We need a panel board for small apartment blocks and workshops on a two-wire 230 V, 60 Hz supply with no neutral. One 125 A main switches both wires. Behind it are 22 two-pole circuits: four at 32 A, ten at 20 A and eight at 16 A. The breakers are part of the job, because we'll also sell them loose as spares. So they go on standard 35 x 7.5 rail (EN 60715) and show through our 46 mm windows. Plan on 3,000 boards a year, at 300 dollars each in the works.

It hangs in a dry meter cupboard at up to 40 °C, on four 6 mm screws. There's room for 280 wide, 750 high and 110 deep, and one fitter has to lift it, so 12 kg at most. The feeder is 50 mm² per line with a 25 mm² earth, through an M50 gland. Loads are up to 6 mm² with an earth each, through M25 glands at top or bottom, and two circuits may share a gland. We ship it open. Cover and door come later and need threads to screw to.

Every breaker has to clear a 6 kA fault. It holds its rated current, trips on a lasting overload of 1.3 times, and trips at once somewhere between 5 and 10 times. Both poles always go together, even if somebody holds the handle. I want to see from the front whether the contacts are open, and to throw any handle with one finger, under 20 N. With the cover off, a 12 mm finger mustn't reach live metal. And an electrician should be able to change one branch with a screwdriver, main off, without touching its neighbours.

---

## What the brief adds up to

The branches total 4 x 32 + 10 x 20 + 8 x 16 = 456 A, so the main's 125 A limits the bus. Either side of the board can draw all of it. With no neutral, every branch needs both lines. A board has 23 breakers and 46 poles, so 3,000 boards need 138,000 poles a year. The box is sheet-metal work at 3,000. The inside of a pole is tooled work.

I keep at least 6 mm of air between bare bus parts of the two lines.

## Fitting 22 breakers into 280 x 750

A two-pole branch is two 18 mm modules wide and 80 long.

| Layout | At the limits | Result |
|---|---|---|
| One column | 22 x 36 = 792 high | Too tall before the main is added |
| Upright breakers in rows | 7 in a row, so 4 rows | Fits, but needs 8 combs plus risers |
| Two columns, breakers on their sides | 11 x 36 = 396 high | 4 combs, one straight run; chosen |

Across the box the sum is 2 x 1.2 sheet + 2 x 37.3 gutter + 2 x 80 breaker + 13 spine = 250 mm. The main stands above the columns, with 66 mm over it for bending the feeder. It sits 4 mm right of centre because its clamps are 4 mm off centre in each pole. The links therefore rise symmetrically.

In depth, the pan's face is at 7.5 mm, the rail adds 7.5, and a branch handle in mid-swing reaches 76.9 over the rail. That makes 91.9, inside the 95 mm box. The wall feet add 3 behind.

The box is a folded U of 1.2 mm steel with two spot-welded ends. At 2 mm the body alone would gain about 460 x 660 x 0.8 mm³, or 1.9 kg, and the board would pass 12 kg.

## Getting both lines to every breaker

With two bars side by side, each line's tongues would have to cross the other bar to reach the far column. I stand the bars on edge, one behind the other, and bring all tongues out between them at 18 mm pitch, the two lines in turn.

Tongues screwed to plain bars would add 44 joints to make and tighten. Instead each bar is two folded copper combs, back to back, whose tongues go straight into the breakers' clamps. This also serves the cost aim.

- Bar: 2 x 2 x 12.5 = 50 mm², or 2.5 A/mm² at 125 A.
- Tongue: 7 x 2 = 14 mm², or 2.3 A/mm² at 32 A.
- Air from a tongue to the other line's bar: 7.25 - 1 = 6.25 mm.

Moulded shells enclose the bars, and a block caps each end.

## Changing one branch

The tongues belong to the bar, so a breaker leaves without disturbing its neighbours. The electrician opens its clamps, draws its catch back 2.6 mm, tips that side 0.6 mm off the rail and pushes the breaker 1.2 mm toward the spine, where there is 2.3 mm of room. It then lifts off its hook and draws outward into the gutter.

## A latch that lets go under a held handle

The handle pushes a wire rod against a pawl, and the pawl rests 0.8 mm deep on a latch. While it holds, the rocker turns and closes the contact. The rod ends past centre, so the handle stays at ON. When the latch turns, the pawl slips and the contact opens whatever the handle does. A moulded pin joins the two poles' latches. The rocker's rim is the flag in the front window. In one colour it would look the same at ON and OFF, so the green rim must be printed red where it shows at ON; the print isn't in the model yet. From OFF to first touch it turns 15° at a radius of 16.5 mm, or 4.3 mm, past a window 2.6 mm long. If the colours meet in the middle of the 1.7 mm left over, the window will be all green at OFF and all red from first touch to ON.

One spring both presses and opens the contact. In a branch at ON it gives about 5.2 N/mm x 3.5 mm = 18 N. Through levers of 5.5 and 31 mm that is 3.2 N at the contact, less any play. The open gap is 4.5 mm.

## Overload, short circuit and arc

A bimetal turns the latch on overload. Branch blades are 0.8 thick and 6, 7.5 or 12 wide, so all carry 3.3 A/mm² at their rating. A 12 mm blade in the main would carry 125 / 9.6 = 13 A/mm². There the current runs through a steel strip that heats the blade instead.

For short circuits, a coil pulls a plunger whose push pin first turns the latch and then strikes the contact open. Branch coils have 8.5, 6.5 and 4.5 turns, which gives 130 to 144 ampere-turns at rated current. One plunger therefore suits all three.

Nine steel plates cut the arc into ten, at about 25 V each. Two poles in series reach about 500 V, against a supply peak of 325 V. One pole alone, on an earth fault, reaches only 250 V and may need the next current zero.

## Pieces, materials and processes

The three branch ratings share everything except coil, coil terminal, yoke, bimetal and braid. That saves tooling.

| Pieces | Material | Process and what it asks |
|---|---|---|
| Box, end walls, pan | steel DC01 | punched, deburred and powder-coated, box and end walls folded; threads in drawn collars |
| Rails | galvanised DX51D | stamped |
| Combs, links, terminals | copper ETP | stamped; combs, links and branch bimetal terminals folded; combs, coil terminals and the main's bimetal terminals tinned |
| Cases, partitions, covers, bus shells | PA6 V0 | moulded; 0.5° draft, windows open at the parting, except the main's flag windows and screwdriver holes, which need side cores |
| Bus blocks, centre strip | PC V0 | moulded |
| Handles, tie bar, rail catches | PA6-GF30 V0 | moulded |
| Rockers, pawls, latches, push pins, coil tubes | PBT-GF30 V0 | moulded; rockers in green, their rims still to be part-printed in red |
| Moving contacts | copper ETP, silvered | stamped |
| Fixed contact tips | AgSnO2 | pressed and sintered |
| Yokes, arc plates, clamp cages | steel DC01 | stamped; cages case-hardened |
| Coils; rods | copper; stainless 301 | bent from wire |
| Plungers, cores | steel C10C | cold-headed |
| Earth bars | brass C360 | sawn, milled to a step, drilled, tapped; no die at 6,000 a year |

Bought parts are the screws, clinched pillars, rivets, dowels, spring pins and bare copper rope for the braids. Twenty-three zinc-plated clips are screwed to the pan.

Plain cut edges could cut the fitter who lifts the box and reaches in to wire it. Box, end walls, pan, standoffs and clips are therefore deburred, ahead of powder coat or zinc.

## Building it

1. Braze each coil, yoke, tip and terminal together, and each bimetal to its carrier. Then weld the braid between bimetal, or heater, and moving contact.
2. Load the first pole into its case, close it with the partition (in the main, with two inner halves), load the second, then cover and rivet. Calibrate.
3. Screw the main's rail to the pan and slide the main onto it. Then slide the spine's links into the main, and fit the end blocks.
4. Load each rail with eleven breakers, slide the column onto the copper, and screw the rail down from behind the pan.
5. Add the earth bars, fix the interior in the box with four screws, and test.

## Check against the brief

| Target | Verdict |
|---|---|
| 125 A main, 22 branches in the given mix | Met |
| 280 x 750 x 110 | Met: 250 x 660 x 98 |
| 12 kg | To be weighed; estimate 10.5 kg |
| Rail and 46 mm window | Rail met: 35.3 recess. Window open: the 45 nose fits, but at OFF the main's handle reaches 1 mm past the window's edge, so it must be lifted a little while a cover goes on; its tie bar or OFF stop must change |
| Feeder, loads, earths | Met for stranded wire: the main's clamps open 10.3 for 9.1 mm, a branch's 8.6 for 3.3; 22 earth ways of 4.5 and one of 7, for 6.6 |
| Glands | Met: 16 of M25, where 22 / 2 = 11 are needed, and 2 of M50 |
| Wall screws; cover threads | Met: four holes of 8; M4 threads in flanges and standoffs |
| 12 mm finger | To be tested; the main's clamp mouth is the widest opening, at 12 x 11.7 |
| Change one branch | Met: the hook needs 5.4 mm of lift, and the open clamp leaves its tongue 6.6 |
| Contacts visible | Not met as drawn: the flag is green at OFF and at ON until the red print is added; a welded contact to be tested |
| Poles together, handle held | To be tested |
| Under 20 N | To be tested; estimates 8 N, main 13 N |
| Rated current; 1.3 times; 5 to 10 times | Holding the rating isn't shown: the blades may stand in air of 70 °C, and a setting that holds there yet trips at 1.3 times in a cold board has to be worked out. Then all to be tested |
| 6 kA | To be tested; what one pole alone lets through up to the current zero has to be calculated first |
| 125 A at 40 °C | To be tested; 60 W estimated over 0.34 m² at 6 W/m²K is about 30 K |
| 300 dollars | Not costed; shared pole parts, combs with their tongues in one piece and the folded box serve it |

Weak spots still open:

- If one column draws all 125 A, the current shares between the two combs only through their braze. One comb alone would carry 5 A/mm², so the heating test must load one side.
- The arc chutes take 506 small pieces a board, whose assembly must be costed.
- The braids hang free between their welds, so that they don't load blade or contact. Their life needs proving.
- Play and swelling of the cases use up part of the contacts' wear allowance. A tolerance sum must show what is left.
- The blocks have sharp inside corners. PC cracks from such notches, so they must be rounded before the moulds are cut.

design.py (build123d, millimetres) builds the pieces and their assembly, and ends with product, the parts list, where each made piece names the folder of its shop programs. Its other words: bodies: what moves as one, the first standing still; joins: how the copies of a body hold; joints: a tree, each at 0 in the pose drawn; stops: copies that meet at the end of a range; loops: pins that close a linkage; couples: gears, screws, belts and cables; followers: pushed along until they touch; springs: their two ends; order: each copy with the way it comes from, and how far; show: about six seconds of the product at work; stands: false if it is held, hung or bolted down; mounted: what a wall, door or bench holds; limbs: a latch, tab or flap that bends as part of its piece; yearly: how many are made in a year; spec: the ratings, loads, sizes and flows of such a product; tools: tool points with their payload; harnesses: wires and cables with their ends, holds and runs, cut to length. Part 1 of 3:

FILE: design.py
"""Single-phase panel board: a 125 A two-pole main and 22 two-pole branch breakers in an open steel wall box."""

import math
from types import SimpleNamespace
from typing import NamedTuple

from build123d import *


DRAFT, SHUT_OFF, PLAY, PRESS, CRUSH = 0.5, 3, 0.1, 0.03, 0.08

# Board pieces are drawn with X to the right, Y up the wall and Z out of the wall.

# Box
BOX_W, BOX_H, BOX_D = 250, 660, 95
BOX_T, BEND_R = 1.2, 1
FLANGE, LAP, CORNER_RELIEF = 11, 16, 6
COVER_HOLE_PITCH = 312.5
COVER_HOLE_X = 118.5  # the collars keep clear of the bend
FOOT_X, FOOT_YS, FOOT_D, FOOT_H, WALL_HOLE = 97.5, (37.5, 615), 16, 3, 8
FEED_KNOCKOUT, FEED_KNOCKOUT_Z = 50.4, 42  # gland hole M50
KNOCKOUT, KNOCKOUT_XS, KNOCKOUT_ZS, KNOCKOUT_STEP = 25.4, (-101, -63, 63, 101), (29, 70), 0.7  # gland hole M25
KNOCKOUT_CUT, KNOCKOUT_TAB = 0.1, 2
M3, M4, M6, M4_CLEAR, COLLAR_H = 3, 4, 6, 4.5, 1.2

# Pan, standoffs and bay clips
PAN_W, PAN_H, PAN_Y = 226, 558, 327
PAN_T, PAN_BACK, PAN_HOLE, PILLAR_D, PAN_REST_D = 1.5, 6, 5, 7.1, 8
PAN_FACE = PAN_BACK + PAN_T
SPARE_Y = 61
STANDOFF_X, STANDOFF_INSET, STANDOFF_W, STANDOFF_H = 94, 26, 22, 55
STANDOFF_FOOT, STANDOFF_TAB, STANDOFF_HOLE = 15, 10.5, 5.5
SPOT_X, SPOT_PITCH, SPOT_D, SPOT_DENT = 9.5, 14, 3, 0.15
CLIP_W, CLIP_BASE, CLIP_L, CLIP_STEP, CLIP_RAMP, CLIP_PRONG = 27, 17, 26.5, 4, 60, 7.5
CLIP_X, CLIP_SCREW, CLIP_SLOT, CLIP_RIB, CLIP_CORNER = 92.5, 4.5, 12.5, 8, 1.5
RIB_X, RIB_L, RIB_W, RIB_H = 10.2, 8.5, 3.6, 0.8

# Bays
MODULE, ROWS = 18, 11
BAY = 2 * MODULE
COLUMN_X, COLUMN_TOP, COLUMN_L = 46.5, 487, ROWS * BAY
COLUMN_Y = COLUMN_TOP - COLUMN_L / 2
MAIN_X, MAIN_Y = 4, 552.5
RAIL_W, RAIL_H, RAIL_T, RAIL_TROUGH, RAIL_R = 35, 7.5, 1, 27, 0.8  # DIN rail to EN 60715
BRANCH_RAIL_L, MAIN_RAIL_L = COLUMN_L - 1, 52
RAIL_SLOT_L, RAIL_SLOT_W, RAIL_PITCH = 15, 5.3, 25
RAIL_SCREW_YS = (-5 * RAIL_PITCH, 5 * RAIL_PITCH)
RAIL_FACE = PAN_FACE + RAIL_H

# Bus: two bars on edge, one behind the tongues and one in front of them; each is two combs, back to back
BAR_W, BAR_T, BAR_L = 12.5, 4, COLUMN_L + 26
COMB_T, COMB_R, TONGUE_W, TONGUE_REACH = BAR_T / 2, 1.6, 7, 15.5
LINK_T, LINK_W, LINK_LAP, LINK_NECK, LINK_LEAD_IN = 4, 11, 10, 4, 1
FILM_T, FILM_W, FILM_HOLE = 0.5, 64, 6.6
SHELL_W, SHELL_H, SHELL_WALL, SHELL_FLOOR = 8.4, 24, 1.1, 1.3  # leaves a breaker 2.3 to slide 1.2 off its hook
SHELL_L, SADDLE_H, SHELL_NOTCH = COLUMN_L - 0.4, 3, (TONGUE_W + 0.6, COMB_T + 0.3)
BUS_Z = PAN_FACE + FILM_T + SHELL_H
BAR_OFFSET = 13.5  # from the tongues to the middle of each bar
STRIP_W, STRIP_T, STRIP_R, STRIP_TONGUE = 6, 3, 0.8, 6
BLOCK_W, BLOCK_L, BLOCK_H, BLOCK_R, BLOCK_WALL = 66, 20, 32.5, 9, 1.3
BLOCK_START = COLUMN_L / 2
BLOCK_SCREW_X, BLOCK_SCREW_Y, BLOCK_BORE, BLOCK_SINK = 25.5, 11, 10, 1
CREST_W, CREST_L, CREST_H, CREST_R = 7.8, 15, 52, 6
CREST_ROOM = 2 * SHELL_H + STRIP_T / 2 + PLAY
FEED_HUMP_W, END_HUMP_W, HUMP_H, HUMP_R = 16, 12, 43, 2
BLOCK_ROOF, BLOCK_BARRIER, LINK_WINDOW = 2.4, (20.4, 22), (LINK_W + 1.2, LINK_T + 0.8)
BLOCK_BOSS, BLOCK_BOSS_H, SLEEVE_D, SLEEVE_WALL, SLEEVE_L = 9, 4, 6, 0.8, FILM_T + BLOCK_H - BLOCK_SINK

# A two-tier earth bar above each column has a way for each of its circuits, the left one also for the feeder's 25 mm2
EARTH_X, EARTH_Y, EARTH_L, EARTH_PITCH, EARTH_FIXINGS = 60.5, COLUMN_TOP + 10, 53, 6.2, (-22, 22)
EARTH_TIER, EARTH_H = 9, 24
LOW_WAY_Z, HIGH_WAY_Z, EARTH_WAY, FEEDER_WAY = 3.5, 15.5, 4.5, 7
EARTH_SCREW_L, FEEDER_SCREW_L = 6, 8
EARTH_WAYS = [(k * EARTH_PITCH, EARTH_TIER / 2, LOW_WAY_Z) for k in range(-2, 3)]
EARTH_WAYS += [(side * k * EARTH_PITCH, -EARTH_TIER / 2, HIGH_WAY_Z) for side in (-1, 1) for k in (1.5, 2.5, 3.5)]
FEEDER_EARTH = (0, -EARTH_TIER / 2, HIGH_WAY_Z)

# Breaker pieces are drawn with X from the rail's middle toward the mechanism, Y out from the rail and Z across the pole.

# Case, to DIN 43880
CASE_L, SHOULDER, NOSE_L, FACE, BACK = 80, 44, 45, 60, -5.4
CASE_R, FLAG_L = 1, 2.6
WALL, RIB_T, SEAT_RIB_H, INSIDE_R = 1.2, 1, 2, 0.5
SEAM_LAP, SEAM_LAP_T, NOSE_LAP_TOP = 6.5, 1.1, 53  # the walls lap the seam, for over 4 mm of creepage
BACK_LAP, FACE_LAP, FACE_LAP_XS = 4.5, 2.4, (0, 20)
RECESS, HOOK_TIP, HOOK_SLOT = (RAIL_W + 0.3) / 2, RAIL_W / 2 - 1.2, RAIL_T + 0.4  # DIN foot, from the rail's middle
RECESS_STEP = 0.6  # so low on the catch's side that a released breaker tilts over it
HOOK_NOSE, HOOK_TOE, HOOK_HEEL, HOOK_CORE = 2.4, 18.5, 28, (19.3, 34)
RIVET_D, RIVET_BOSS, RIVET_SPIGOT, SPIGOT_H, RIVET_SINK = 2, 5.4, 3.7, 5, 1.3  # spigots sleeve the rivets across the seam, for over 6.3 mm of creepage
DUCT_ROOF, DUCT_ROOF_X, POCKET_TOP, VENT_YS = 3.4, 7.6, 5.6, (2.5, 5.1)  # the arc's gas goes under the runner and out at the end away from the bus

# Rail catch: places along X, then along Y
CATCH_W, CATCH_TRAVEL, CATCH_MOUTH, CATCH_HEEL, CATCH_SEAT, CATCH_LUG, CATCH_END = 13, 2.6, 19, 22, 23, (33, 35), 43
CATCH_TOP, CATCH_AXIS, CATCH_NOSE, CATCH_NOTCH, CATCH_WEB, CATCH_SOLE = -0.2, -1.6, -HOOK_NOSE, -2.6, -3.1, -4.1

# Handle and rod
THROW, ROD_D, ROD_R, ROD_DEPTH, ROD_END = 80, 1.2, 2.4, 3, 2.5
TRUNNION_D, TRUNNION_L, TRUNNION_BOSS, HUB_WEB, HUB_CORE, CRANK_SPOKE = 2.6, 3, 4.8, 2.4, 3.8, 55
STOP_R, STOP_T = 4.4, 2

# Rocker, pawl, latch and moving contact, about the rocker's shaft, latched and with the contacts just touching
POST, SHAFT_D, SHAFT_END, BEARING_SINK, HUB_D = (11, 42), 3, 7.9, 0.4, 5.2
OPEN_ANGLE, OVERTRAVEL = 15, 7
LEVER_IN, LEVER_OUT, CONTACT_TOP, LATCH_TOP = 2.8, 4.6, 1.5, 6.2
PIN, DOWEL_L, DOWEL_PRESS, FLAG_R = (3, 11.5), 12, 0.02, (15.5, 16.5)
STOP_LUG, STOP_LUG_R, OPEN_STOP_L = (-2, 10.5), 1.2, 6
HEEL, LEDGE, TOE, PAWL_KNEE = (-3.7, 5.9), (-3, 6.3), (-2.3, 6.7), (-2.5, 10)
LEDGE_ARM = ((-0.8, 2.1), LEDGE, (-4.4, 5.5), (-2.4, 0.6))
REST_PEG, REST_PEG_D, PEG_ARM_RADII = (-6, -1.9), 2, (2, 1.4)
TRIP_EYE, TRIP_ARM_RADII, TRIP_D, TRIP_PRESS, TRIP_BODY, TRIP_SLOT, TRIP_ANGLE = (6.2, -2.3), (2.3, 2), 2, 0.04, 2.8, 3.4, 12
DRAG_PEG, DRAG_ARM_RADII, DRAG_PEG_D = (8.3, -6.5), (2, 1.2), 1.8
PAD_X, PAD_T, PAD_YS, PAD_END, PAD_ARM_ROOT = -6.4, 1.2, (-9, -7.4), 1.2, ((0.8, -2), (-2.2, -1))
CONTACT_FACE, CONTACT_Y, CONTACT_END, CONTACT_TAPER, CONTACT_WAIST = -3, -18, -20.5, (2, 3.5), -8
CONTACT_HIP, CONTACT_FRONT, CONTACT_EYES = (2.8, -1), ((0.4, 12.8), (-4, 1.2), (-4, -1.5), (CONTACT_FACE, -5)), (6.4, 7.9)
CONTACT_CRANK, CONTACT_CRANK_Y = 0.6, -14.5  # behind its nose the arm stands off the fixed contact's upper edge
SPRING_SEAT, SEAT_W, SEAT_PIP, SOCKET_DEPTH, LOST_MOTION = (1, 6), 5.4, 2, 1.3, 1.6
CONTACT_SWING = round(math.degrees(LOST_MOTION / math.hypot(*PIN)), 1)

# Magnetic trip and fixed contact
COIL_X, COIL_Y, COIL_BORE = -8.4, 34.5, 7.7
YOKE_FRONT, YOKE_FOOT, YOKE_STEP, HORN_Y, HORN_BEVEL, HORN_END = 0.3, 28.5, 28.3, 18.5, 2, -7.5
TIP_T, TIP_RIB_YS, ROOF_RIB_XS = 1, (22.5, 26), (-15.6, -11.6)
TUBE_D, TUBE_BORE, TUBE_END, TUBE_FLOOR, TUBE_SEAT = 7.5, 5.55, -20.7, 1, 3
CORE_D, CORE_FACE, CORE_FLANGE, CORE_SPIGOT, CORE_POCKET = 5.4, -6, (7, 0.8), (3.6, 1.2), (2.8, 4.7)
PLUNGER_D, PLUNGER_BORE, PLUNGER_STROKE, PLUNGER_TRIP = 5, (1.5, 3), 2.4, 1.9
PLUNGER_FACE = CORE_FACE - PLUNGER_STROKE
PLUNGER_L = PLUNGER_FACE - TUBE_END - TUBE_FLOOR
PUSH_PIN_D, PUSH_COLLAR_D, PUSH_COLLAR_XS, STRIKER_D, STRIKER_X = PLUNGER_BORE[0] + CRUSH, 5.2, (2, 3.3), 1.8, 6.2
TUBE_HOLE, CORE_HOLE, PUSH_PIN_HOLE = TUBE_D + PLAY, CORE_SPIGOT[0] + PLAY, PUSH_PIN_D + 2 * PLAY

# Arc chamber and thermal trip
RUNNER_LOOP, RUNNER_HORN, RUNNER_KNEE, RUNNER_RIBS = 5.3, (16.9, 19), 6, (-11, 2)
CHUTE_X, CHUTE_L, CHUTE_H, CHUTE_MOUTH, CHUTE_THROAT, CHUTE_RIB_YS = -13, 17, 13.9, 8, 1.2, (7, 15)
CHUTE_Y = HORN_Y - PLAY - CHUTE_H
SPLITTERS, SPLITTER_T, SPLITTER_PITCH, LUG_L, CHEEK_T = 9, 0.7, 1.45, 10, 0.8
SPLITTER_YS = [(CHUTE_H - SPLITTER_T) / 2 + (k - SPLITTERS // 2) * SPLITTER_PITCH for k in range(SPLITTERS)]
BIMETAL_X, BIMETAL_FOOT, BIMETAL_ROOT, BIMETAL_T = 20.7, 7, 10.5, 0.8
BIMETAL_L, BIMETAL_LEAN, BIMETAL_TIP_L, BIMETAL_TIP_LEAN, BIMETAL_TIP_W, BIMETAL_TAPER = 19.8, 4, 6.8, 28, 4, (31, 33)
BIMETAL_HINGE, BIMETAL_BEND = 14, 6.5
SETTING_Y, SETTING_COLLAR, KEYED_W, EAR_L = 10.3, 1, 10.6, 2
ABUTMENT_T, ABUTMENT_YS = 2, (6.5, 17.5)
BRACKET_W, BRACKET_T, BRACKET_EYE, BUTTON_SPIGOT, BUTTON_HEAD = 14, 2, 4.5, (2, 0.8), (4, 1)
BUTTON_HOLE = BUTTON_SPIGOT[0] + 2 * PLAY
HEATER_EAR_YS, MAIN_HORN_W = (8, 14), 10  # the main's braids pass beside the horn, and are welded to the ears

# Springs that all breakers share
HANDLE_SPRING = SimpleNamespace(wire=0.5, radius=2.9, coils=5, pitch=0.55, hook=1.8, preload=65)
LATCH_SPRING = SimpleNamespace(wire=0.3, radius=2.95, coils=3, pitch=0.33, hook=1.8, preload=70, reach=4.4, tail=6.5)
CATCH_SPRING = SimpleNamespace(wire=0.35, outer=2.7, coils=12, free=12, fitted=CATCH_LUG[0] - CATCH_SEAT)


class Braid(NamedTuple):
    """A rope of bare, fine-stranded copper bunches, as it lies with the contacts open; a pole with two has the second as a mirror image."""
    bunches: int
    mm2: float
    free: float
    loop: tuple
    contact_weld: tuple  # X and Y, about the rocker's shaft
    fixed_weld: tuple  # Y and Z
    contact_out: tuple  # the way out of a weld: an angle in the pole's plane, and one out of it
    fixed_out: tuple
    mirrors: tuple = (1,)


# A branch's braid arches over the bimetal's shoulder to its back, and stays under the trip pin; the main's two hang beside the horn
BRANCH_ARCH, MAIN_BOW = ((12.5, 32, -3.7), (15, 35.7, -5.5), (19.5, 35.8, -5.2), (21.8, 33, -2)), ((12.3, 22.4, -8.2),)
BRANCH_CONTACT_WELD, BIMETAL_WELD_Y = (-0.5, -15), 29.5
LIGHT_BRAID = Braid(bunches=3, mm2=0.75, free=24, loop=BRANCH_ARCH, contact_weld=BRANCH_CONTACT_WELD, fixed_weld=(BIMETAL_WELD_Y, 1.5), contact_out=(125, -25), fixed_out=(45, -40))
HEAVY_BRAID = Braid(bunches=5, mm2=0.75, free=25, loop=BRANCH_ARCH, contact_weld=BRANCH_CONTACT_WELD, fixed_weld=(BIMETAL_WELD_Y, 3.5), contact_out=(125, -30), fixed_out=(60, -35))
MAIN_BRAID = Braid(bunches=7, mm2=1.5, free=20.5, loop=MAIN_BOW, contact_weld=(-0.3, -10.5), fixed_weld=(11.5, -7.5), contact_out=(-75, -40), fixed_out=(105, -15), mirrors=(1, -1))


class Rating(NamedTuple):
    """Coil, bimetal and braid for one rated current."""
    amps: int
    wire: float
    turns: float
    pitch: float
    lead_hole: float
    bimetal_w: float
    braid: Braid

    @property
    def radius(self):
        return (COIL_BORE + self.wire) / 2

    @property
    def slope(self):
        return self.pitch / (2 * math.pi * self.radius)

    def lead_x(self, end, y):
        """Where the coil's rear (-1) or front (1) lead passes the height y."""
        return COIL_X + end * (self.turns * self.pitch / 2 + (COIL_Y - y) * self.slope)


# Curve C: a plunger leaves its seat at the crest of 5 to 6 times the rating, and frees both latches under 10 times.
# At 1.3 times the rating a blade of TB 20110 would bend over 2, which trips as set. A branch's blade carries the current from its braid to its foot;
# the main's carries none, and is heated by the steel strip that it stands on
C16 = Rating(16, wire=1.6, turns=8.5, pitch=1.7, lead_hole=1.75, bimetal_w=6, braid=LIGHT_BRAID)
C20 = Rating(20, wire=1.8, turns=6.5, pitch=2.05, lead_hole=1.95, bimetal_w=7.5, braid=LIGHT_BRAID)
C32 = Rating(32, wire=2.5, turns=4.5, pitch=2.8, lead_hole=2.65, bimetal_w=12, braid=HEAVY_BRAID)
C125 = Rating(125, wire=5, turns=1.5, pitch=5.2, lead_hole=5.4, bimetal_w=12, braid=MAIN_BRAID)
RATINGS = (C16, C20, C32, C125)
BRANCH_MIX = [C32] * 4 + [C20] * 10 + [C16] * 8  # from the top


class Frame(SimpleNamespace):
    """The sizes of one kind of breaker, with those that follow from them; its current path suits its highest rating."""

    def __init__(self, **sizes):
        super().__init__(**sizes)
        self.floor = self.pole / 2 - WALL
        self.inside = 2 * self.floor - 4 * PLAY
        self.plate_y = BUS_Z - RAIL_FACE + self.feed_t / 2
        self.head_y = self.plate_y + self.plate_t + self.screw_l
        self.roof_y = self.head_y + self.head_h + 3 * PLAY
        self.cage_travel = self.cage_h - self.plate_t - 2 * PLAY  # the open cage's bends rest on the plate's edges
        self.cage_open = self.plate_y - self.cage_travel
        self.cheek = self.hub_r - 2 * PLAY
        self.pocket = self.cage_l / 2 + 0.25
        self.chamber = self.clamp_x - self.pocket - WALL
        self.post = (POST[0] + self.shift, POST[1])
        self.seat = (self.post[0] + SPRING_SEAT[0], self.post[1] + SPRING_SEAT[1])
        self.spring.fitted = NOSE_L / 2 - WALL - SEAM_LAP_T - self.seat[0]
        self.contact_seat = CONTACT_TOP - self.contact_t - PLAY
        self.crank_pin = polar(self.crank_r, self.crank, self.hub)
        self.pin = turned(PIN, OPEN_ANGLE, self.post)
        self.rod_eye = polar(math.dist(PIN, self.eye), heading(PIN, self.eye) + OPEN_ANGLE - self.lift, self.pin)
        self.rod_l = math.dist(self.crank_pin, self.rod_eye)
        self.yoke_top = COIL_Y + COIL_BORE / 2 + self.rating.wire + 3 * PLAY + self.yoke_t
        self.plunger_spring.fitted = CORE_POCKET[1] + PLUNGER_STROKE
        self.leg_back = BIMETAL_X + self.shift + self.runner_t
        self.ear_x = RUNNER_HORN[0] + self.shift - self.runner_t / 2
        self.runner_y = CHUTE_Y - PLAY - self.runner_t
        self.rivet_grip = round(2 * (self.pole - RIVET_SINK), 1)

    def beside_clamp(self, side, width):
        """The Z of one edge of something that is centred on the clamps."""
        return self.clamp_z + side * width / 2


def polar(radius, angle, centre=(0, 0)):
    return (centre[0] + radius * math.cos(math.radians(angle)), centre[1] + radius * math.sin(math.radians(angle)))


def heading(start, end):
    return math.degrees(math.atan2(end[1] - start[1], end[0] - start[0]))


def turned(point, angle, centre=(0, 0)):
    return polar(math.hypot(*point), heading((0, 0), point) + angle, centre)


BRANCH = Frame(
    name="Branch", rating=C32, pole=17.8, clamp_x=33, clamp_z=0, access=7.2, flag_x=13, flag_z=(-4, 0),
    hub=(-2, 58.5), hub_r=7, hub_w=6.5, grip=50, grip_r=16, way=1,
    back_wall=1.9, back_skin=1,
    catch_end=1, shift=0, crank=-96, crank_r=5.1, stop=(225, 190), rod_z=6.8, eye=(-0.8, 10.5), eye_r=1.6, lift=15, pin_d=3, flag=(61, 95),
    screw_d=5, screw_l=16, screw_pitch=0.8, head_d=9.5, head_h=3.7, cage_t=1.5, cage_l=9.5, cage_w=11.2, cage_h=10, cage_collar=1.5,
    feed_t=COMB_T, plate_t=1.2, plate_w=8, contact_t=2, contact_back=1.5, weld_t=1.2,
    mouth=9, lead_margin=1.5, yoke_t=1.2, yoke_rear=-17.5, tip=(4, 4), runner_t=1.2, runner_w=8, setting_l=4, key_hole=1.9,
    spring=SimpleNamespace(wire=0.6, outer=4.4, coils=4.5, free=9.1),
    plunger_spring=SimpleNamespace(wire=0.3, outer=2.6, coils=11, free=10.6),
    rivets=((-25, 12), (12.5, 6.5), (25, 26), (-19.3, 56.8)),
)
MAIN = Frame(
    name="Main", rating=C125, pole=27, clamp_x=30.5, clamp_z=-MAIN_X, access=6.5, flag_x=9.5, flag_z=(-11, -7),
    hub=(-11, 55), hub_r=8.5, hub_w=11.6, grip=127, grip_r=14.5, way=-1,
    back_wall=2.2, back_skin=1.15,
    catch_end=-1, shift=-2, crank=60, crank_r=5, stop=(170, 230), rod_z=7.9, eye=(-1, 9.8), eye_r=1.5, lift=8, pin_d=2, flag=(68, 101),
    screw_d=6, screw_l=16, screw_pitch=1, head_d=10.5, head_h=3.3, cage_t=1.6, cage_l=12, cage_w=12.6, cage_h=13.5, cage_collar=1.8,
    feed_t=LINK_T, plate_t=3, plate_w=12, contact_t=3, contact_back=2.2, weld_t=2.2,
    mouth=12, lead_margin=2.7, yoke_t=1.5, yoke_rear=-16.5, tip=(8, 5), runner_t=1, runner_w=14, setting_l=3, key_hole=3.4,
    spring=SimpleNamespace(wire=0.7, outer=4.6, coils=6, free=11.9),
    plunger_spring=SimpleNamespace(wire=0.35, outer=2.6, coils=8.5, free=9.4),
    rivets=((-21.2, 12), (10.5, 6.5), (-1.2, 48.1), (21.2, 31)),
)

# Grips
GRIP_D, GRIP_ROOT, GRIP_FLARE, FLARE_R = 4.8, 8, 12.5, 8
GRIP_CORE_RADII, TIE_PEG_D, TIE_PEG_L, LEAD_IN = (1.8, 1.3), 2.4, 5, 0.4
BLADE_T, TIE_BAR_T, TIE_BAR_H, TIE_BAR_L, TIE_BAR_R, TIE_BAR_WALL = 3.4, 7, 7.5, 53, 1.5, 1.4
BLADE_HEAD, TIE_PIN_D, TIE_PIN_L, TIE_PIN_Z = 4.1, 2, 20, 3.2

# Places on the box
FEET = [(x, y) for x in (-FOOT_X, FOOT_X) for y in FOOT_YS]
COVER_THREADS = [(x, BOX_H / 2 + k * COVER_HOLE_PITCH) for x in (-COVER_HOLE_X, COVER_HOLE_X) for k in (-1, 0, 1)]
KNOCKOUTS = [((x, z), KNOCKOUT) for x in KNOCKOUT_XS for z in KNOCKOUT_ZS] + [((0, FEED_KNOCKOUT_Z), FEED_KNOCKOUT)]
END_WALL_TOP = BOX_D - BOX_T - 0.2

# Places on the pan
BAY_YS = [COLUMN_Y + BAY * ((ROWS - 1) / 2 - row) for row in range(ROWS)]
CLIPS = [(side * CLIP_X, y, 90 - 90 * side) for y in BAY_YS for side in (-1, 1)] + [(MAIN_X, MAIN_Y + CASE_L / 2 + 1, 90)]
CLIP_SCREWS = [polar(CLIP_SCREW, angle, (x, y)) for x, y, angle in CLIPS]
STANDOFFS = [(side * STANDOFF_X, PAN_Y + end * (PAN_H / 2 - STANDOFF_INSET), 90 - 90 * side) for end in (-1, 1) for side in (-1, 1)]
BLOCK_SCREWS = [(side * BLOCK_SCREW_X, COLUMN_Y + end * (BLOCK_START + BLOCK_SCREW_Y)) for end in (-1, 1) for side in (-1, 1)]
SPARE_HOLES = [(x, SPARE_Y) for x in (-COLUMN_X, 0, COLUMN_X)]
RAIL_SCREWS = [(x, COLUMN_Y + y) for x in (-COLUMN_X, COLUMN_X) for y in RAIL_SCREW_YS]
MAIN_RAIL_SCREWS = [(MAIN_X + x, MAIN_Y) for x in (-RAIL_PITCH / 2, RAIL_PITCH / 2)]
PAN_SCREWS = [(-70, 86), (70, 86), (MAIN_X - 21, 599), (MAIN_X + 21, 599)]
PAN_RESTS = [(x, y) for x in (-COLUMN_X, COLUMN_X) for y in (BAY_YS[0], BAY_YS[3], BAY_YS[-4], BAY_YS[-1])]
PAN_RESTS += [(x, MAIN_Y - MAIN.clamp_x) for x in (-MAIN.pole / 2, MAIN.pole / 2)]
EARTH_SCREWS = [(bar + x, EARTH_Y + EARTH_TIER / 2) for bar in (-EARTH_X, EARTH_X) for x in EARTH_FIXINGS]
PAN_THREADS = CLIP_SCREWS + BLOCK_SCREWS + SPARE_HOLES + MAIN_RAIL_SCREWS + EARTH_SCREWS
TONGUE_YS = [y - COLUMN_Y - MODULE / 2 for y in BAY_YS]

UP = (Align.CENTER, Align.CENTER, Align.MIN)
CUT = Mode.SUBTRACT
ALONG_X, ALONG_Y = Rot(0, 90, 0), Rot(-90, 0, 0)


# Sketches and features that many pieces share

def outline(*points):
    with BuildSketch() as sketch:
        Polygon(*points, align=None)
    return sketch.sketch


def rect(x0, x1, y0, y1):
    (x0, x1), (y0, y1) = sorted((x0, x1)), sorted((y0, y1))
    return outline((x0, y0), (x1, y0), (x1, y1), (x0, y1))


def at_both_ends(x0, x1, y0, y1):
    return [rect(end * x0, end * x1, y0, y1) for end in (-1, 1)]


def disc(centre, diameter):
    with BuildSketch() as sketch:
        with Locations(centre):
            Circle(diameter / 2)
    return sketch.sketch


def arm(a, b, radii):
    """Two round ends and the tangents between them."""
    radius_a, radius_b = radii
    spread = math.degrees(math.acos((radius_a - radius_b) / math.dist(a, b)))
    with BuildSketch() as sketch:
        with BuildLine():
            tail = ThreePointArc(*(polar(radius_a, heading(a, b) + turn, a) for turn in (spread, 180, -spread)))
            head = ThreePointArc(*(polar(radius_b, heading(a, b) + turn, b) for turn in (-spread, 0, spread)))
            Line(tail @ 1, head @ 0)
            Line(head @ 1, tail @ 0)
        make_face()
    return sketch.sketch


def arc_slot(centre, radius, start, end, width):
    start, end = sorted((start, end))
    with BuildSketch() as sketch:
        with BuildLine():
            outer = CenterArc(centre, radius + width / 2, start, end - start)
            inner = CenterArc(centre, radius - width / 2, start, end - start)
            ThreePointArc(outer @ 1, polar(width / 2, end + 90, polar(radius, end, centre)), inner @ 1)
            ThreePointArc(inner @ 0, polar(width / 2, start - 90, polar(radius, start, centre)), outer @ 0)
        make_face()
    return sketch.sketch


class Fold(NamedTuple):
    """A strip folded along its middle line, with one inside radius."""
    plane: Plane
    path: list
    thickness: float
    radius: float

    def section(self):
        points = [Vector(*point) for point in self.path]
        ways = [(b - a).normalized() for a, b in zip(points, points[1:])]
        edges, corners = {1: [], -1: []}, []
        for k, point in enumerate(points):
            a, b = ways[max(k - 1, 0)], ways[min(k, len(ways) - 1)]
            for side, edge in edges.items():
                edge.append(point + Vector(-a.Y - b.Y, a.X + b.X) * side * self.thickness / 2 / (1 + a.dot(b)))
                if 0 < k < len(ways):
                    corners.append((edge[-1], self.radius + self.thickness * (a.cross(b).Z * side < 0)))
        with BuildSketch() as sketch:
            Polygon(*edges[-1], *reversed(edges[1]), align=None)
            for corner, size in corners:
                fillet(sketch.vertices().sort_by_distance(corner)[0], size)
        return self.plane * sketch.sketch


def layer(sketches, z0, z1, mode=Mode.ADD):
    """Extrudes a sketch, or several, from one height to another."""
    extrude([Pos(Z=z0) * face for face in ShapeList(sketches).faces()], amount=z1 - z0, dir=(0, 0, 1), mode=mode)


def drafted(sketches, z0, z1, mode=Mode.ADD, angle=DRAFT):
    """The same with the mould's draft: full size at z0, smaller at z1."""
    neutral = Plane((0, 0, z0), z_dir=(0, 0, z1 - z0))
    prisms = [Solid.extrude(Pos(Z=z0) * face, (0, 0, z1 - z0)) for face in ShapeList(sketches).faces()]
    add([prism.draft(prism.faces().filter_by(Plane.XY, reverse=True), neutral, angle) for prism in prisms], mode=mode)


def notched(sketches, depth, mode=CUT):
    """Notches through a moulding's wall: full size at their depth, they widen toward the parting at the angle of the mould's shut-off."""
    drafted(sketches, depth, 0, mode, -SHUT_OFF)


def bore(start, way, diameter, depth):
    with BuildSketch(Plane(start, z_dir=way)) as sketch:
        Circle(diameter / 2)
    extrude(sketch.sketch, amount=depth, mode=CUT)


def tapped_collars(places, thickness, thread=M4, height=COLLAR_H):
    """Extruded and tapped holes; each place lies on the face from which its collar rises."""
    with Locations(*places):
        Cylinder((thread + thickness) / 2, height, align=UP)
        Cylinder(thread / 2, 2 * (thickness + height), mode=CUT)


def embosses(places, top, height, thickness):
    """Round pads with walls at 45 degrees; each place lies on the face from which its pad rises."""
    with Locations(*places):
        Cone(top / 2 + height, top / 2, height, align=UP)
        with Locations((0, 0, -thickness)):
            Cone(top / 2 + height, top / 2, height, align=UP, mode=CUT)


def facing_back(x, y, z):
    return Location((x, y, z), (180, 0, 0))


# Box and pan

def box_fold():
    side, front, back, lip = (BOX_W - BOX_T) / 2, BOX_D - BOX_T / 2, BOX_T / 2, BOX_W / 2 - FLANGE
    return Fold(Plane.XZ, [(-lip, front), (-side, front), (-side, back), (side, back), (side, front), (lip, front)], BOX_T, BEND_R)


def make_box_body():
    with BuildPart() as body:
        extrude(box_fold().section(), amount=BOX_H, dir=(0, 1, 0))
        tapped_collars([facing_back(x, y, BOX_D - BOX_T) for x, y in COVER_THREADS], BOX_T)
        embosses([facing_back(x, y, 0) for x, y in FEET], FOOT_D, FOOT_H, BOX_T)
        with Locations(*FEET):
            Hole(WALL_HOLE / 2)
        with Locations(*PAN_SCREWS):
            Hole(PILLAR_D / 2)
    return body.part


def end_wall_folds():
    """The two side laps, and the back lap."""
    side, middle = BOX_W / 2 - 1.5 * BOX_T, BOX_T / 2
    return (Fold(Plane.XY, [(side, LAP), (side, middle), (-side, middle), (-side, LAP)], BOX_T, BEND_R),
            Fold(Plane.YZ, [(middle, END_WALL_TOP), (middle, BOX_T + middle), (LAP, BOX_T + middle)], BOX_T, BEND_R))


def make_end_wall():
    """Outer face on Y = 0; three laps fold inward and are spot-welded to the back and the sides."""
    sides, back = end_wall_folds()
    with BuildPart() as wall:
        layer(sides.section(), CORNER_RELIEF, END_WALL_TOP - BEND_R)
        extrude(back.section(), amount=BOX_W / 2 - CORNER_RELIEF, both=True)
        with BuildSketch(Plane.XZ) as slugs:
            for centre, diameter in KNOCKOUTS:
                add(disc(centre, diameter))
        extrude(amount=-BOX_T - KNOCKOUT_STEP)
        extrude(slugs.sketch, amount=-KNOCKOUT_STEP, mode=CUT)
        with BuildSketch(Plane.XZ):  # each slug is sheared through, and hangs on two tabs
            for centre, diameter in KNOCKOUTS:
                with Locations(centre):
                    Circle(diameter / 2)
                    Circle(diameter / 2 - KNOCKOUT_CUT, mode=CUT)
                    Rectangle(diameter + KNOCKOUT_TAB, KNOCKOUT_TAB, mode=CUT)
        extrude(amount=-BOX_T - KNOCKOUT_STEP, mode=CUT)
    return wall.part


def make_pan():
    with BuildPart() as pan:
        Box(PAN_W, PAN_H, PAN_T, align=UP)
        tapped_collars([facing_back(x, y - PAN_Y, 0) for x, y in PAN_THREADS], PAN_T)
        embosses([facing_back(x, y - PAN_Y, 0) for x, y in PAN_RESTS], PAN_REST_D, PAN_BACK - BOX_T, PAN_T)  # they stand on the box's back, under the breakers
        with Locations(*[(x, y - PAN_Y) for x, y in PAN_SCREWS]):
            Hole(PAN_HOLE / 2)
        with Locations(*[(x, y - PAN_Y) for x, y in RAIL_SCREWS]):
            Hole(M4_CLEAR / 2)
    return pan.part


def standoff_fold():
    low, high = BOX_T / 2, STANDOFF_H - BOX_T / 2
    return Fold(Plane.XZ, [(STANDOFF_FOOT, low), (0, low), (0, high), (-STANDOFF_TAB, high)], BOX_T, BEND_R)


def make_standoff():
    """A Z of strip that carries the inner cover."""
    with BuildPart() as standoff:
        extrude(standoff_fold().section(), amount=STANDOFF_W / 2, both=True)
        tapped_collars([facing_back(-STANDOFF_HOLE, 0, STANDOFF_H - BOX_T)], BOX_T)
        with Locations((SPOT_X, 0, BOX_T)), GridLocations(0, SPOT_PITCH, 1, 2):  # dents of the spot welds
            Cylinder(SPOT_D / 2, 2 * SPOT_DENT, mode=CUT)
    return standoff.part


def bay_clip_fold():
    low, run = BOX_T / 2, CLIP_STEP / math.tan(math.radians(CLIP_RAMP))
    return Fold(Plane.XZ, [(0, low), (CLIP_BASE, low), (CLIP_BASE + run, low + CLIP_STEP), (CLIP_L, low + CLIP_STEP)], BOX_T, BEND_R)


def make_bay_clip():
    """Its two joggled prongs hold down the foot of a bolt-on breaker; beside a rail-mounted one it is parked with them outward."""
    fold = bay_clip_fold()
    ramp = (Vector(fold.path[1]) + Vector(fold.path[2])) / 2
    with BuildPart() as clip:
        extrude(fold.section(), amount=CLIP_W / 2, both=True)
        with Locations(Location((ramp.X, 0, ramp.Y), (0, 90 - CLIP_RAMP, 0))):
            Box(CLIP_L, CLIP_W - 2 * CLIP_PRONG, CLIP_L, align=UP, mode=CUT)
        ends = clip.edges().filter_by(Axis.Z).group_by(Axis.X)
        fillet(ends[0] + ends[-1], CLIP_CORNER)
        with BuildSketch():
            with Locations((CLIP_SCREW + (CLIP_SLOT - M4_CLEAR) / 2, 0)):
                SlotOverall(CLIP_SLOT, M4_CLEAR)
        extrude(amount=BOX_T, mode=CUT)
        for z, mode in ((BOX_T, Mode.ADD), (0, CUT)):
            with BuildSketch(Plane.XY.offset(z)):
                with Locations((RIB_X, -CLIP_RIB), (RIB_X, CLIP_RIB)):
                    SlotOverall(RIB_L, RIB_W)
            extrude(amount=RIB_H, taper=45, mode=mode)
    return clip.part


def rail_fold():
    lip, web, low, high = RAIL_W / 2, (RAIL_TROUGH - RAIL_T) / 2, RAIL_T / 2, RAIL_H - RAIL_T / 2
    return Fold(Plane.XZ, [(-lip, high), (-web, high), (-web, low), (web, low), (web, high), (lip, high)], RAIL_T, RAIL_R)


def rail_slots(length):
    count = round(length / RAIL_PITCH)
    return [RAIL_PITCH * (k - (count - 1) / 2) for k in range(count)]


def rail(length):
    with BuildPart() as hat:
        extrude(rail_fold().section(), amount=length / 2, both=True)
        with BuildSketch():
            with Locations(*[(0, y) for y in rail_slots(length)]):
                SlotOverall(RAIL_SLOT_L, RAIL_SLOT_W, rotation=90)
        extrude(amount=RAIL_T, mode=CUT)
    return hat.part


def make_branch_rail():
    """Screws from behind the pan hold it, and set its distance from the bus."""
    with BuildPart() as hat:
        add(rail(BRANCH_RAIL_L))
        tapped_collars([(0, y, RAIL_T) for y in RAIL_SCREW_YS], RAIL_T)
    return hat.part


def make_main_rail():
    return rail(MAIN_RAIL_L)


def earth_ways(feeder):
    """Each way's place, bore and screw."""
    return [(place, EARTH_WAY, M4) for place in EARTH_WAYS] + ([(FEEDER_EARTH, FEEDER_WAY, M6)] if feeder else [])


def earth_bar(feeder):
    """The wires of the high tier pass between the screws of the low one."""
    with BuildPart() as bar:
        Box(EARTH_L, 2 * EARTH_TIER, EARTH_TIER, align=UP)
        Box(EARTH_L, EARTH_TIER, EARTH_H, align=(Align.CENTER, Align.MAX, Align.MIN))
        for (x, y, z), size, thread in earth_ways(feeder):
            bore((x, -EARTH_TIER, z), (0, 1, 0), size, 2 * EARTH_TIER)
            bore((x, y, z), (0, 0, 1), thread, EARTH_H)
        with Locations(*[(x, EARTH_TIER / 2) for x in EARTH_FIXINGS]):
            Hole(M4_CLEAR / 2)
    return bar.part


def make_earth_bar():
    return earth_bar(False)


def make_main_earth_bar():
    return earth_bar(True)


# Bus: combs, link and shell lie as the rear set does, with the tongues on Z = 0; the front set is the same, turned over

def busbar_fold(side):
    leg = side * COMB_T / 2
    return Fold(Plane.XZ, [(leg, -BAR_OFFSET - BAR_W / 2), (leg, 0), (side * TONGUE_REACH, 0)], COMB_T, COMB_R)


def busbar(side):
    """A comb whose tongues go straight into the clamps of one column, with no joint between."""
    with BuildPart() as comb:
        with Locations((side * COMB_T / 2, 0, -BAR_OFFSET)):
            Box(COMB_T, BAR_L, BAR_W)
        tongue = extrude(busbar_fold(side).section(), amount=TONGUE_W / 2, both=True, mode=Mode.PRIVATE)
        with Locations(*[(0, y) for y in TONGUE_YS]):
            add(tongue)
    return comb.part


def make_left_busbar():
    return busbar(-1)


def make_right_busbar():
    return busbar(1)


def main_link_fold():
    leg = -(BAR_T + LINK_T) / 2
    return Fold(Plane.XZ, [(-(MAIN.pole + LINK_W) / 2, 0), (leg, 0), (leg, BAR_W / 2 - BAR_OFFSET - LINK_LAP)], LINK_T, LINK_T)


def main_link_tail():
    outer, inner, neck = -(MAIN.pole + LINK_W) / 2, -(MAIN.pole - LINK_W) / 2, -BAR_T / 2 - 2 * LINK_T
    tip = MAIN_Y - MAIN.clamp_x + MAIN.cage_l / 2 - LINK_LEAD_IN - COLUMN_Y - BAR_L / 2
    with BuildSketch() as tail:
        Polygon((outer, 0), (neck, 0), (neck, LINK_NECK / 2), (inner, LINK_NECK), (inner, tip), (outer, tip), align=None)
        chamfer(tail.vertices().group_by(Axis.Y)[-1], LINK_LEAD_IN)
    return tail.sketch


def make_main_link():
    """Brazed with both combs at a bar's end, at Y = 0; the tail rises into the main's clamp."""
    with BuildPart() as link:
        extrude(main_link_fold().section(), amount=LINK_W, dir=(0, -1, 0))
        layer(main_link_tail(), -LINK_T / 2, LINK_T / 2)
    return link.part


def shell_outside():
    """Adds a shell's body; its open ends lean at the angle of the mould's shut-off."""
    drafted(rect(-SHELL_W / 2, SHELL_W / 2, -SHELL_L, SHELL_L), 0, -SHELL_H)
    drafted(rect(-SHELL_W, SHELL_W, -SHELL_L / 2, SHELL_L / 2), 0, -SHELL_H, Mode.INTERSECT, SHUT_OFF)


def make_bus_shell():
    half, end, floor = SHELL_W / 2, SHELL_L / 2, SHELL_FLOOR - SHELL_H
    room, slot, seat = half - SHELL_WALL, BAR_T / 2 + PLAY, -BAR_OFFSET - BAR_W / 2
    with BuildPart() as shell:
        shell_outside()
        drafted(rect(-room, room, -end - 1, end + 1), 0, floor, CUT)
        for y in [y - COLUMN_Y for y in BAY_YS[::2]]:  # saddles that seat the bar
            drafted(rect(-room, room, y - SHELL_FLOOR / 2, y + SHELL_FLOOR / 2), floor, seat + SADDLE_H)
        layer(rect(-slot, slot, -end, end), seat, 0, CUT)
        with GridLocations(0, MODULE, 1, 2 * ROWS):  # notches for the tongues
            Box(2 * SHELL_W, *SHELL_NOTCH, mode=CUT)
    return shell.part


def make_centre_strip():
    """Lies on the front shell; a tongue at each end goes under a block's crest."""
    with BuildPart() as strip:
        Box(STRIP_W, SHELL_L, STRIP_T, align=UP)
        fillet(strip.edges().filter_by(Axis.Y).group_by(Axis.Z)[-1], STRIP_R)
        Box(BAR_T, COLUMN_L + 2 * STRIP_TONGUE, STRIP_T / 2, align=UP)
    return strip.part


def block_plan(inset=0):
    with BuildSketch() as plan:
        with Locations((0, BLOCK_L / 2)):
            RectangleRounded(BLOCK_W - 2 * inset, BLOCK_L - 2 * inset, BLOCK_R - inset)
    return plan.sketch


def hump_plan(width, inset=0):
    with BuildSketch() as plan:
        add(rect(inset - width / 2, width / 2 - inset, inset, CREST_L - inset))
        fillet(plan.vertices().group_by(Axis.Y)[-1], HUMP_R - inset)
    return plan.sketch


def crest(height, inset=0):
    """The ridge over the front bar, rounded off at its far end; with an inset, the room in it."""
    with BuildPart() as ridge:
        drafted(rect(inset - CREST_W / 2, CREST_W / 2 - inset, inset, CREST_L - inset), 0, height)
        fillet(ridge.edges().group_by(Axis.Z)[-1].sort_by(Axis.Y)[-1], CREST_R - inset)
    return ridge.part


def block_outside(hump_w):
    """Adds a block's body, hump and crest, and sinks the seats of its screws."""
    drafted(block_plan(), 0, BLOCK_H)
    drafted(hump_plan(hump_w), 0, HUMP_H)
    add(crest(CREST_H))
    drafted([disc((x, BLOCK_SCREW_Y), BLOCK_BORE) for x in (-BLOCK_SCREW_X, BLOCK_SCREW_X)], BLOCK_H, BLOCK_H - BLOCK_SINK, CUT)


def block_windows(mode):
    """The slot for the bars and the centre strip's tongue."""
    notched(rect(-BAR_T / 2 - PLAY, BAR_T / 2 + PLAY, -BLOCK_WALL, 2 * BLOCK_WALL), CREST_ROOM, mode)


def link_windows(mode):
    """The feed block's ways out for the main links."""
    width, height = LINK_WINDOW
    windows = [rect(x - width / 2, x + width / 2, BLOCK_L - 2 * BLOCK_WALL, BLOCK_L + BLOCK_WALL) for x in (-MAIN.pole / 2, MAIN.pole / 2)]
    notched(windows, SHELL_H + height / 2, mode)


def bus_block(hump_w):
    """A cap over the bars' ends, open toward the pan; Y = 0 faces the columns."""
    seat, ceiling = BLOCK_H - BLOCK_SINK, BLOCK_H - BLOCK_ROOF
    with BuildPart() as block:
        block_outside(hump_w)
        drafted(block_plan(BLOCK_WALL), 0, ceiling, CUT)
        drafted(hump_plan(hump_w, BLOCK_WALL), 0, HUMP_H - BLOCK_WALL, CUT)
        add(crest(CREST_ROOM, BLOCK_WALL), mode=CUT)
        for side in (-1, 1):  # a boss under each screw's seat holds its sleeve, and a barrier parts that from the copper
            screw = (side * BLOCK_SCREW_X, BLOCK_SCREW_Y)
            barrier = rect(*(side * x for x in BLOCK_BARRIER), BLOCK_WALL / 2, BLOCK_L - BLOCK_WALL / 2)
            drafted(barrier, ceiling, 0)
            drafted(disc(screw, BLOCK_BOSS), ceiling, ceiling - BLOCK_BOSS_H)
            drafted(disc(screw, SLEEVE_D + 2 * PLAY), seat, ceiling - BLOCK_BOSS_H, CUT, -DRAFT)
        block_windows(CUT)
    return block.part


def make_feed_block():
    with BuildPart() as block:
        add(bus_block(FEED_HUMP_W))
        link_windows(CUT)
    return block.part


def make_end_block():
    return bus_block(END_HUMP_W)


def make_block_sleeve():
    """Takes a block screw's force from its head to the pan, past the plastic."""
    with BuildPart() as sleeve:
        Cylinder(SLEEVE_D / 2, SLEEVE_L, align=UP)
        Hole(SLEEVE_D / 2 - SLEEVE_WALL)
    return sleeve.part


def make_insulating_sheet():
    with BuildPart() as film:
        with BuildSketch():
            RectangleRounded(FILM_W, 2 * (BLOCK_START + BLOCK_L) - 1, BLOCK_R)
            with Locations(*[(x, y - COLUMN_Y) for x, y in BLOCK_SCREWS]):
                Circle(FILM_HOLE / 2, mode=CUT)
        extrude(amount=FILM_T)
    return film.part

# Breaker cases

def case_outline(f):
    end, nose = CASE_L / 2, NOSE_L / 2
    hook = [(-end, 0), (-HOOK_HEEL, BACK), (-HOOK_TOE, BACK), (-HOOK_TIP, -HOOK_NOSE), (-HOOK_TIP, -HOOK_SLOT), (-RECESS, -HOOK_SLOT), (-RECESS, 0)]
    foot = [*hook, (RECESS, 0), (RECESS, -RECESS_STEP), (CATCH_MOUTH, -RECESS_STEP), (CATCH_MOUTH, BACK), (end, BACK)]
    front = [(end, SHOULDER), (nose, SHOULDER), (nose, FACE), (-nose, FACE), (-nose, SHOULDER), (-end, SHOULDER)]
    with BuildSketch() as sketch:
        Polygon(*[(f.catch_end * x, y) for x, y in foot][::f.catch_end], *front, align=None)
        fillet(sketch.vertices().filter_by_position(Axis.Y, SHOULDER, FACE), CASE_R)
        with Locations(f.hub):  # cheek beside the handle
            Circle(f.cheek)
    return sketch.sketch


def case_chamber(f):
    nose, shoulder, face, boss = NOSE_L / 2 - WALL, SHOULDER - WALL, FACE - WALL, RIVET_BOSS / 2
    edge = [(f.chamber, f.back_wall), (f.chamber, shoulder), (nose, shoulder), (nose, face)]
    with BuildSketch() as sketch:
        Polygon(*edge, *[(-x, y) for x, y in reversed(edge)], align=None)
        fillet(sketch.vertices().filter_by_position(Axis.Y, shoulder, face), INSIDE_R)
        with Locations(f.hub):
            Circle(f.cheek - WALL)
        with Locations(*f.rivets):
            Circle(boss, mode=CUT)
        for x, y in f.rivets:  # bosses beside a wall are tied to it
            wall = math.copysign(CASE_L / 2, x)
            if abs(x) + boss > nose:
                add(rect(x, wall, y - boss, y + boss), mode=CUT)
            if y + boss > face:
                add(rect(x - math.copysign(boss, x), wall, y, FACE), mode=CUT)
            if y - boss < DUCT_ROOF + RIB_T:
                add(rect(x - boss, x + boss, DUCT_ROOF, y), mode=CUT)
        add(rect(DUCT_ROOF_X + f.shift, f.chamber, DUCT_ROOF, DUCT_ROOF + RIB_T), mode=CUT)  # roofs the gas duct beyond the runner
        add(rect(0, f.chamber + 2 * WALL, f.back_wall, DUCT_ROOF))
    return sketch.sketch


def case_windows(f, side, mode):
    """The notches in a half's rim: handle, clamps' mouths, vent, rail catch and a branch's flag."""
    end, c = CASE_L / 2, f.catch_end
    notched(disc(f.hub, 2 * (f.hub_r + 2 * PLAY)), side * (f.hub_w / 2 + 2 * PLAY), mode)
    notched(at_both_ends(f.clamp_x + f.pocket - WALL, end + WALL, f.cage_open, f.plate_y + 3 * PLAY), f.beside_clamp(side, f.mouth), mode)
    notched(rect(end - 2 * WALL, end + WALL, *VENT_YS), side * f.mouth / 2, mode)
    heel, sole = CATCH_HEEL + CATCH_TRAVEL, CATCH_SOLE - PLAY  # the catch slides under one roof, with no step
    slideway = [(HOOK_TIP, 0), (HOOK_TIP, BACK - WALL), (heel, BACK - WALL), (heel, sole), (end + WALL, sole), (end + WALL, 0)]
    notched(outline(*[(c * x, y) for x, y in slideway][::c]), side * (CATCH_W / 2 + PLAY), mode)
    if side < 0 and f is BRANCH:
        notched(flag_window(f), f.flag_z[0], mode)


def flag_window(f):
    return rect(f.flag_x - FLAG_L / 2, f.flag_x + FLAG_L / 2, FACE - 2 * WALL, FACE + WALL)


def terminal_bays(f, side):
    """At both ends: the clamp's pocket with its guide rib and screwdriver hole, the slot for the plate, and a room for the gas below."""
    floor, end = side * f.floor, CASE_L / 2
    bottom = f.cage_open - f.cage_t - PLAY
    drafted(at_both_ends(f.clamp_x - f.pocket, f.clamp_x + f.pocket, bottom, f.roof_y), 0, floor, CUT)
    if f is MAIN:  # its end walls are cored out
        drafted(at_both_ends(f.clamp_x, end - WALL, f.plate_y + 2 * WALL, f.head_y - WALL), 0, floor, CUT)
    else:  # and so is the thick roof that keeps a finger off a branch's screws
        drafted(at_both_ends(f.clamp_x - f.pocket, f.clamp_x + f.pocket, f.roof_y + WALL, SHOULDER - WALL), 0, floor, CUT)
    slots = at_both_ends(f.chamber - WALL / 2, f.clamp_x, f.plate_y - PLAY, f.plate_y + f.plate_t + PLAY)
    drafted(slots, 0, f.beside_clamp(side, f.plate_w + 2 * PLAY), CUT)
    guides = at_both_ends(f.clamp_x - RIB_T / 2, f.clamp_x + RIB_T / 2, bottom - WALL / 2, f.head_y)
    drafted(guides, floor, f.beside_clamp(side, f.cage_w + 2 * (f.cage_t + PLAY)))
    for x in (-f.clamp_x, f.clamp_x):
        bore((x, SHOULDER, f.clamp_z), (0, -1, 0), f.access, SHOULDER - f.head_y)
    drafted([rect(WALL - end, WALL - f.chamber, f.back_wall, POCKET_TOP), rect(f.chamber + WALL, end - WALL, f.back_wall, POCKET_TOP)], 0, floor, CUT)
    if f is BRANCH:  # the wall is thicker where it bears the setting screw, up to the terminal's ears
        drafted(rect(f.chamber - ABUTMENT_T, f.chamber + WALL / 2, *ABUTMENT_YS), floor, 0)
    bore((f.chamber - ABUTMENT_T, SETTING_Y, 0), (1, 0, 0), f.key_hole, ABUTMENT_T + 2 * WALL)


def rail_foot(f, side):
    """The cored hook, and the channel of the rail catch with its guide rib and the ribs and lug that seat its spring."""
    floor, c, end, (near, far) = side * f.floor, f.catch_end, CASE_L / 2, HOOK_CORE
    rib = (CATCH_AXIS - WALL / 2, CATCH_AXIS + WALL / 2)
    core = [(-far, 0), (-far, -HOOK_SLOT), (-HOOK_HEEL, BACK + WALL), (-near, BACK + WALL), (-near, 0)]
    channel = rect(c * (CATCH_MOUTH + RIB_T), c * (end - WALL), CATCH_SOLE - PLAY, 0)
    drafted([outline(*[(c * x, y) for x, y in core][::c]), channel], 0, floor, CUT)
    drafted(rect(c * (CATCH_MOUTH + RIB_T / 2), c * (end - WALL / 2), *rib), floor, side * (CATCH_W / 2 + PLAY))
    drafted(rect(c * (CATCH_SEAT + CATCH_TRAVEL + RIB_T), c * CATCH_LUG[1], *rib), floor, side * (CATCH_SPRING.outer / 2 + 2 * PLAY))
    drafted(rect(c * CATCH_LUG[0], c * CATCH_LUG[1], CATCH_WEB + 2 * PLAY, WALL / 2), floor, 0)


def seat_ribs(f, side):
    """Ribs at both ends of the arc chute, under the edges of the arc runner, on both sides of the yoke's contact face and roof, and behind the coil tube."""
    floor, face = side * f.floor, POST[0] + CONTACT_FACE - TIP_T
    upright = ((CHUTE_X - PLAY - RIB_T, *CHUTE_RIB_YS), (CHUTE_X + CHUTE_L + PLAY, *CHUTE_RIB_YS),
               (face + PLAY, *TIP_RIB_YS), (face - f.yoke_t - PLAY - RIB_T, *TIP_RIB_YS))
    ribs = [rect(x, x + RIB_T, y0, y1) for x, y0, y1 in upright]
    ribs += [rect(*ROOF_RIB_XS, y, y + RIB_T) for y in (f.yoke_top + PLAY, f.yoke_top - f.yoke_t - PLAY - RIB_T)]
    if f is MAIN:  # holds the ears of its bimetal terminal to the wall
        ear = BIMETAL_X + f.runner_t - PLAY / 2
        ribs.append(rect(ear - 2 * RIB_T, ear, f.plate_y - RIB_T, f.plate_y + f.plate_t + RIB_T))
    drafted([Pos(f.shift, 0) * rib for rib in ribs], floor, floor - side * SEAT_RIB_H)
    drafted([rect(x + f.shift, x + f.shift + RIB_T, f.back_skin / 2, f.runner_y) for x in RUNNER_RIBS], floor, side * (SEAM_LAP + PLAY))
    drafted(rect(-f.chamber - WALL / 2, TUBE_END + f.shift - PLAY, COIL_Y - RIB_T / 2, COIL_Y + RIB_T / 2), floor, side * RIB_T)


def at_rivets(f, diameter):
    return [disc(centre, diameter) for centre in f.rivets]


def nose_lap(f, end, gap):
    """Lines the corner of nose and shoulder, with a gap to the wall."""
    nose, shoulder, tail = NOSE_L / 2 - WALL, SHOULDER - WALL, f.chamber - math.copysign(INSIDE_R, gap)
    back = [(tail, shoulder - gap), (nose - gap, shoulder - gap), (nose - gap, NOSE_LAP_TOP)]
    face = [(nose - SEAM_LAP_T, NOSE_LAP_TOP), (nose - SEAM_LAP_T, shoulder - SEAM_LAP_T), (tail, shoulder - SEAM_LAP_T)]
    return outline(*[(end * x, y) for x, y in back + face][::end])


def spring_socket(f, margin, back):
    """A plan round the far end of the contact spring."""
    x, y, half = f.seat[0] + f.spring.fitted, f.seat[1], f.spring.outer / 2 + margin
    return rect(x - SOCKET_DEPTH, x + back, y - half, y + half)


def back_lap(f, gap):
    """The back wall's inner layer, along the whole gas duct: a tongue on the case and, larger by a gap, a rebate in the cover."""
    end = CASE_L / 2 - 2 * WALL + gap
    return rect(-end, end, f.back_skin + PLAY - gap, f.back_wall + 3 * gap)


def case_laps(f):
    """Tongues that reach into the cover wherever live metal lies near the seam; the one behind the contact spring has its socket."""
    drafted(back_lap(f, 0), 0, BACK_LAP)
    for end in (-1, 1) if f is MAIN else (1,):
        for gap, reach, angle in ((-WALL / 2, -f.floor, -DRAFT), (PLAY, SEAM_LAP, DRAFT)):
            with BuildSketch(mode=Mode.PRIVATE) as lap:
                add(nose_lap(f, end, gap))
                if end > 0:
                    add(spring_socket(f, WALL, RIB_T / 2))
                    add(spring_socket(f, 2 * PLAY, 0), mode=CUT)
            drafted(lap.sketch, 0, reach, angle=angle)
    drafted(spring_socket(f, (WALL - f.spring.outer) / 2, RIB_T / 2), -f.floor, -f.spring.outer / 2 - 2 * PLAY)


def case_posts(f):
    """What only the loaded half has: laps and spigots for the cover, and the rocker's open stop, which reaches up to the moving contact."""
    case_laps(f)
    drafted(at_rivets(f, RIVET_SPIGOT), 0, SPIGOT_H)
    reach = math.hypot(*STOP_LUG)
    stop = rect(reach - STOP_LUG_R, reach + STOP_LUG_R, STOP_LUG_R, STOP_LUG_R + OPEN_STOP_L)
    drafted(Pos(*f.post) * Rot(Z=heading((0, 0), STOP_LUG) + OPEN_ANGLE) * stop, -f.floor, f.contact_seat - PLAY)
    if f is MAIN:  # its flag shows off the seam
        drafted(flag_window(f), f.flag_z[1], f.flag_z[0], CUT)
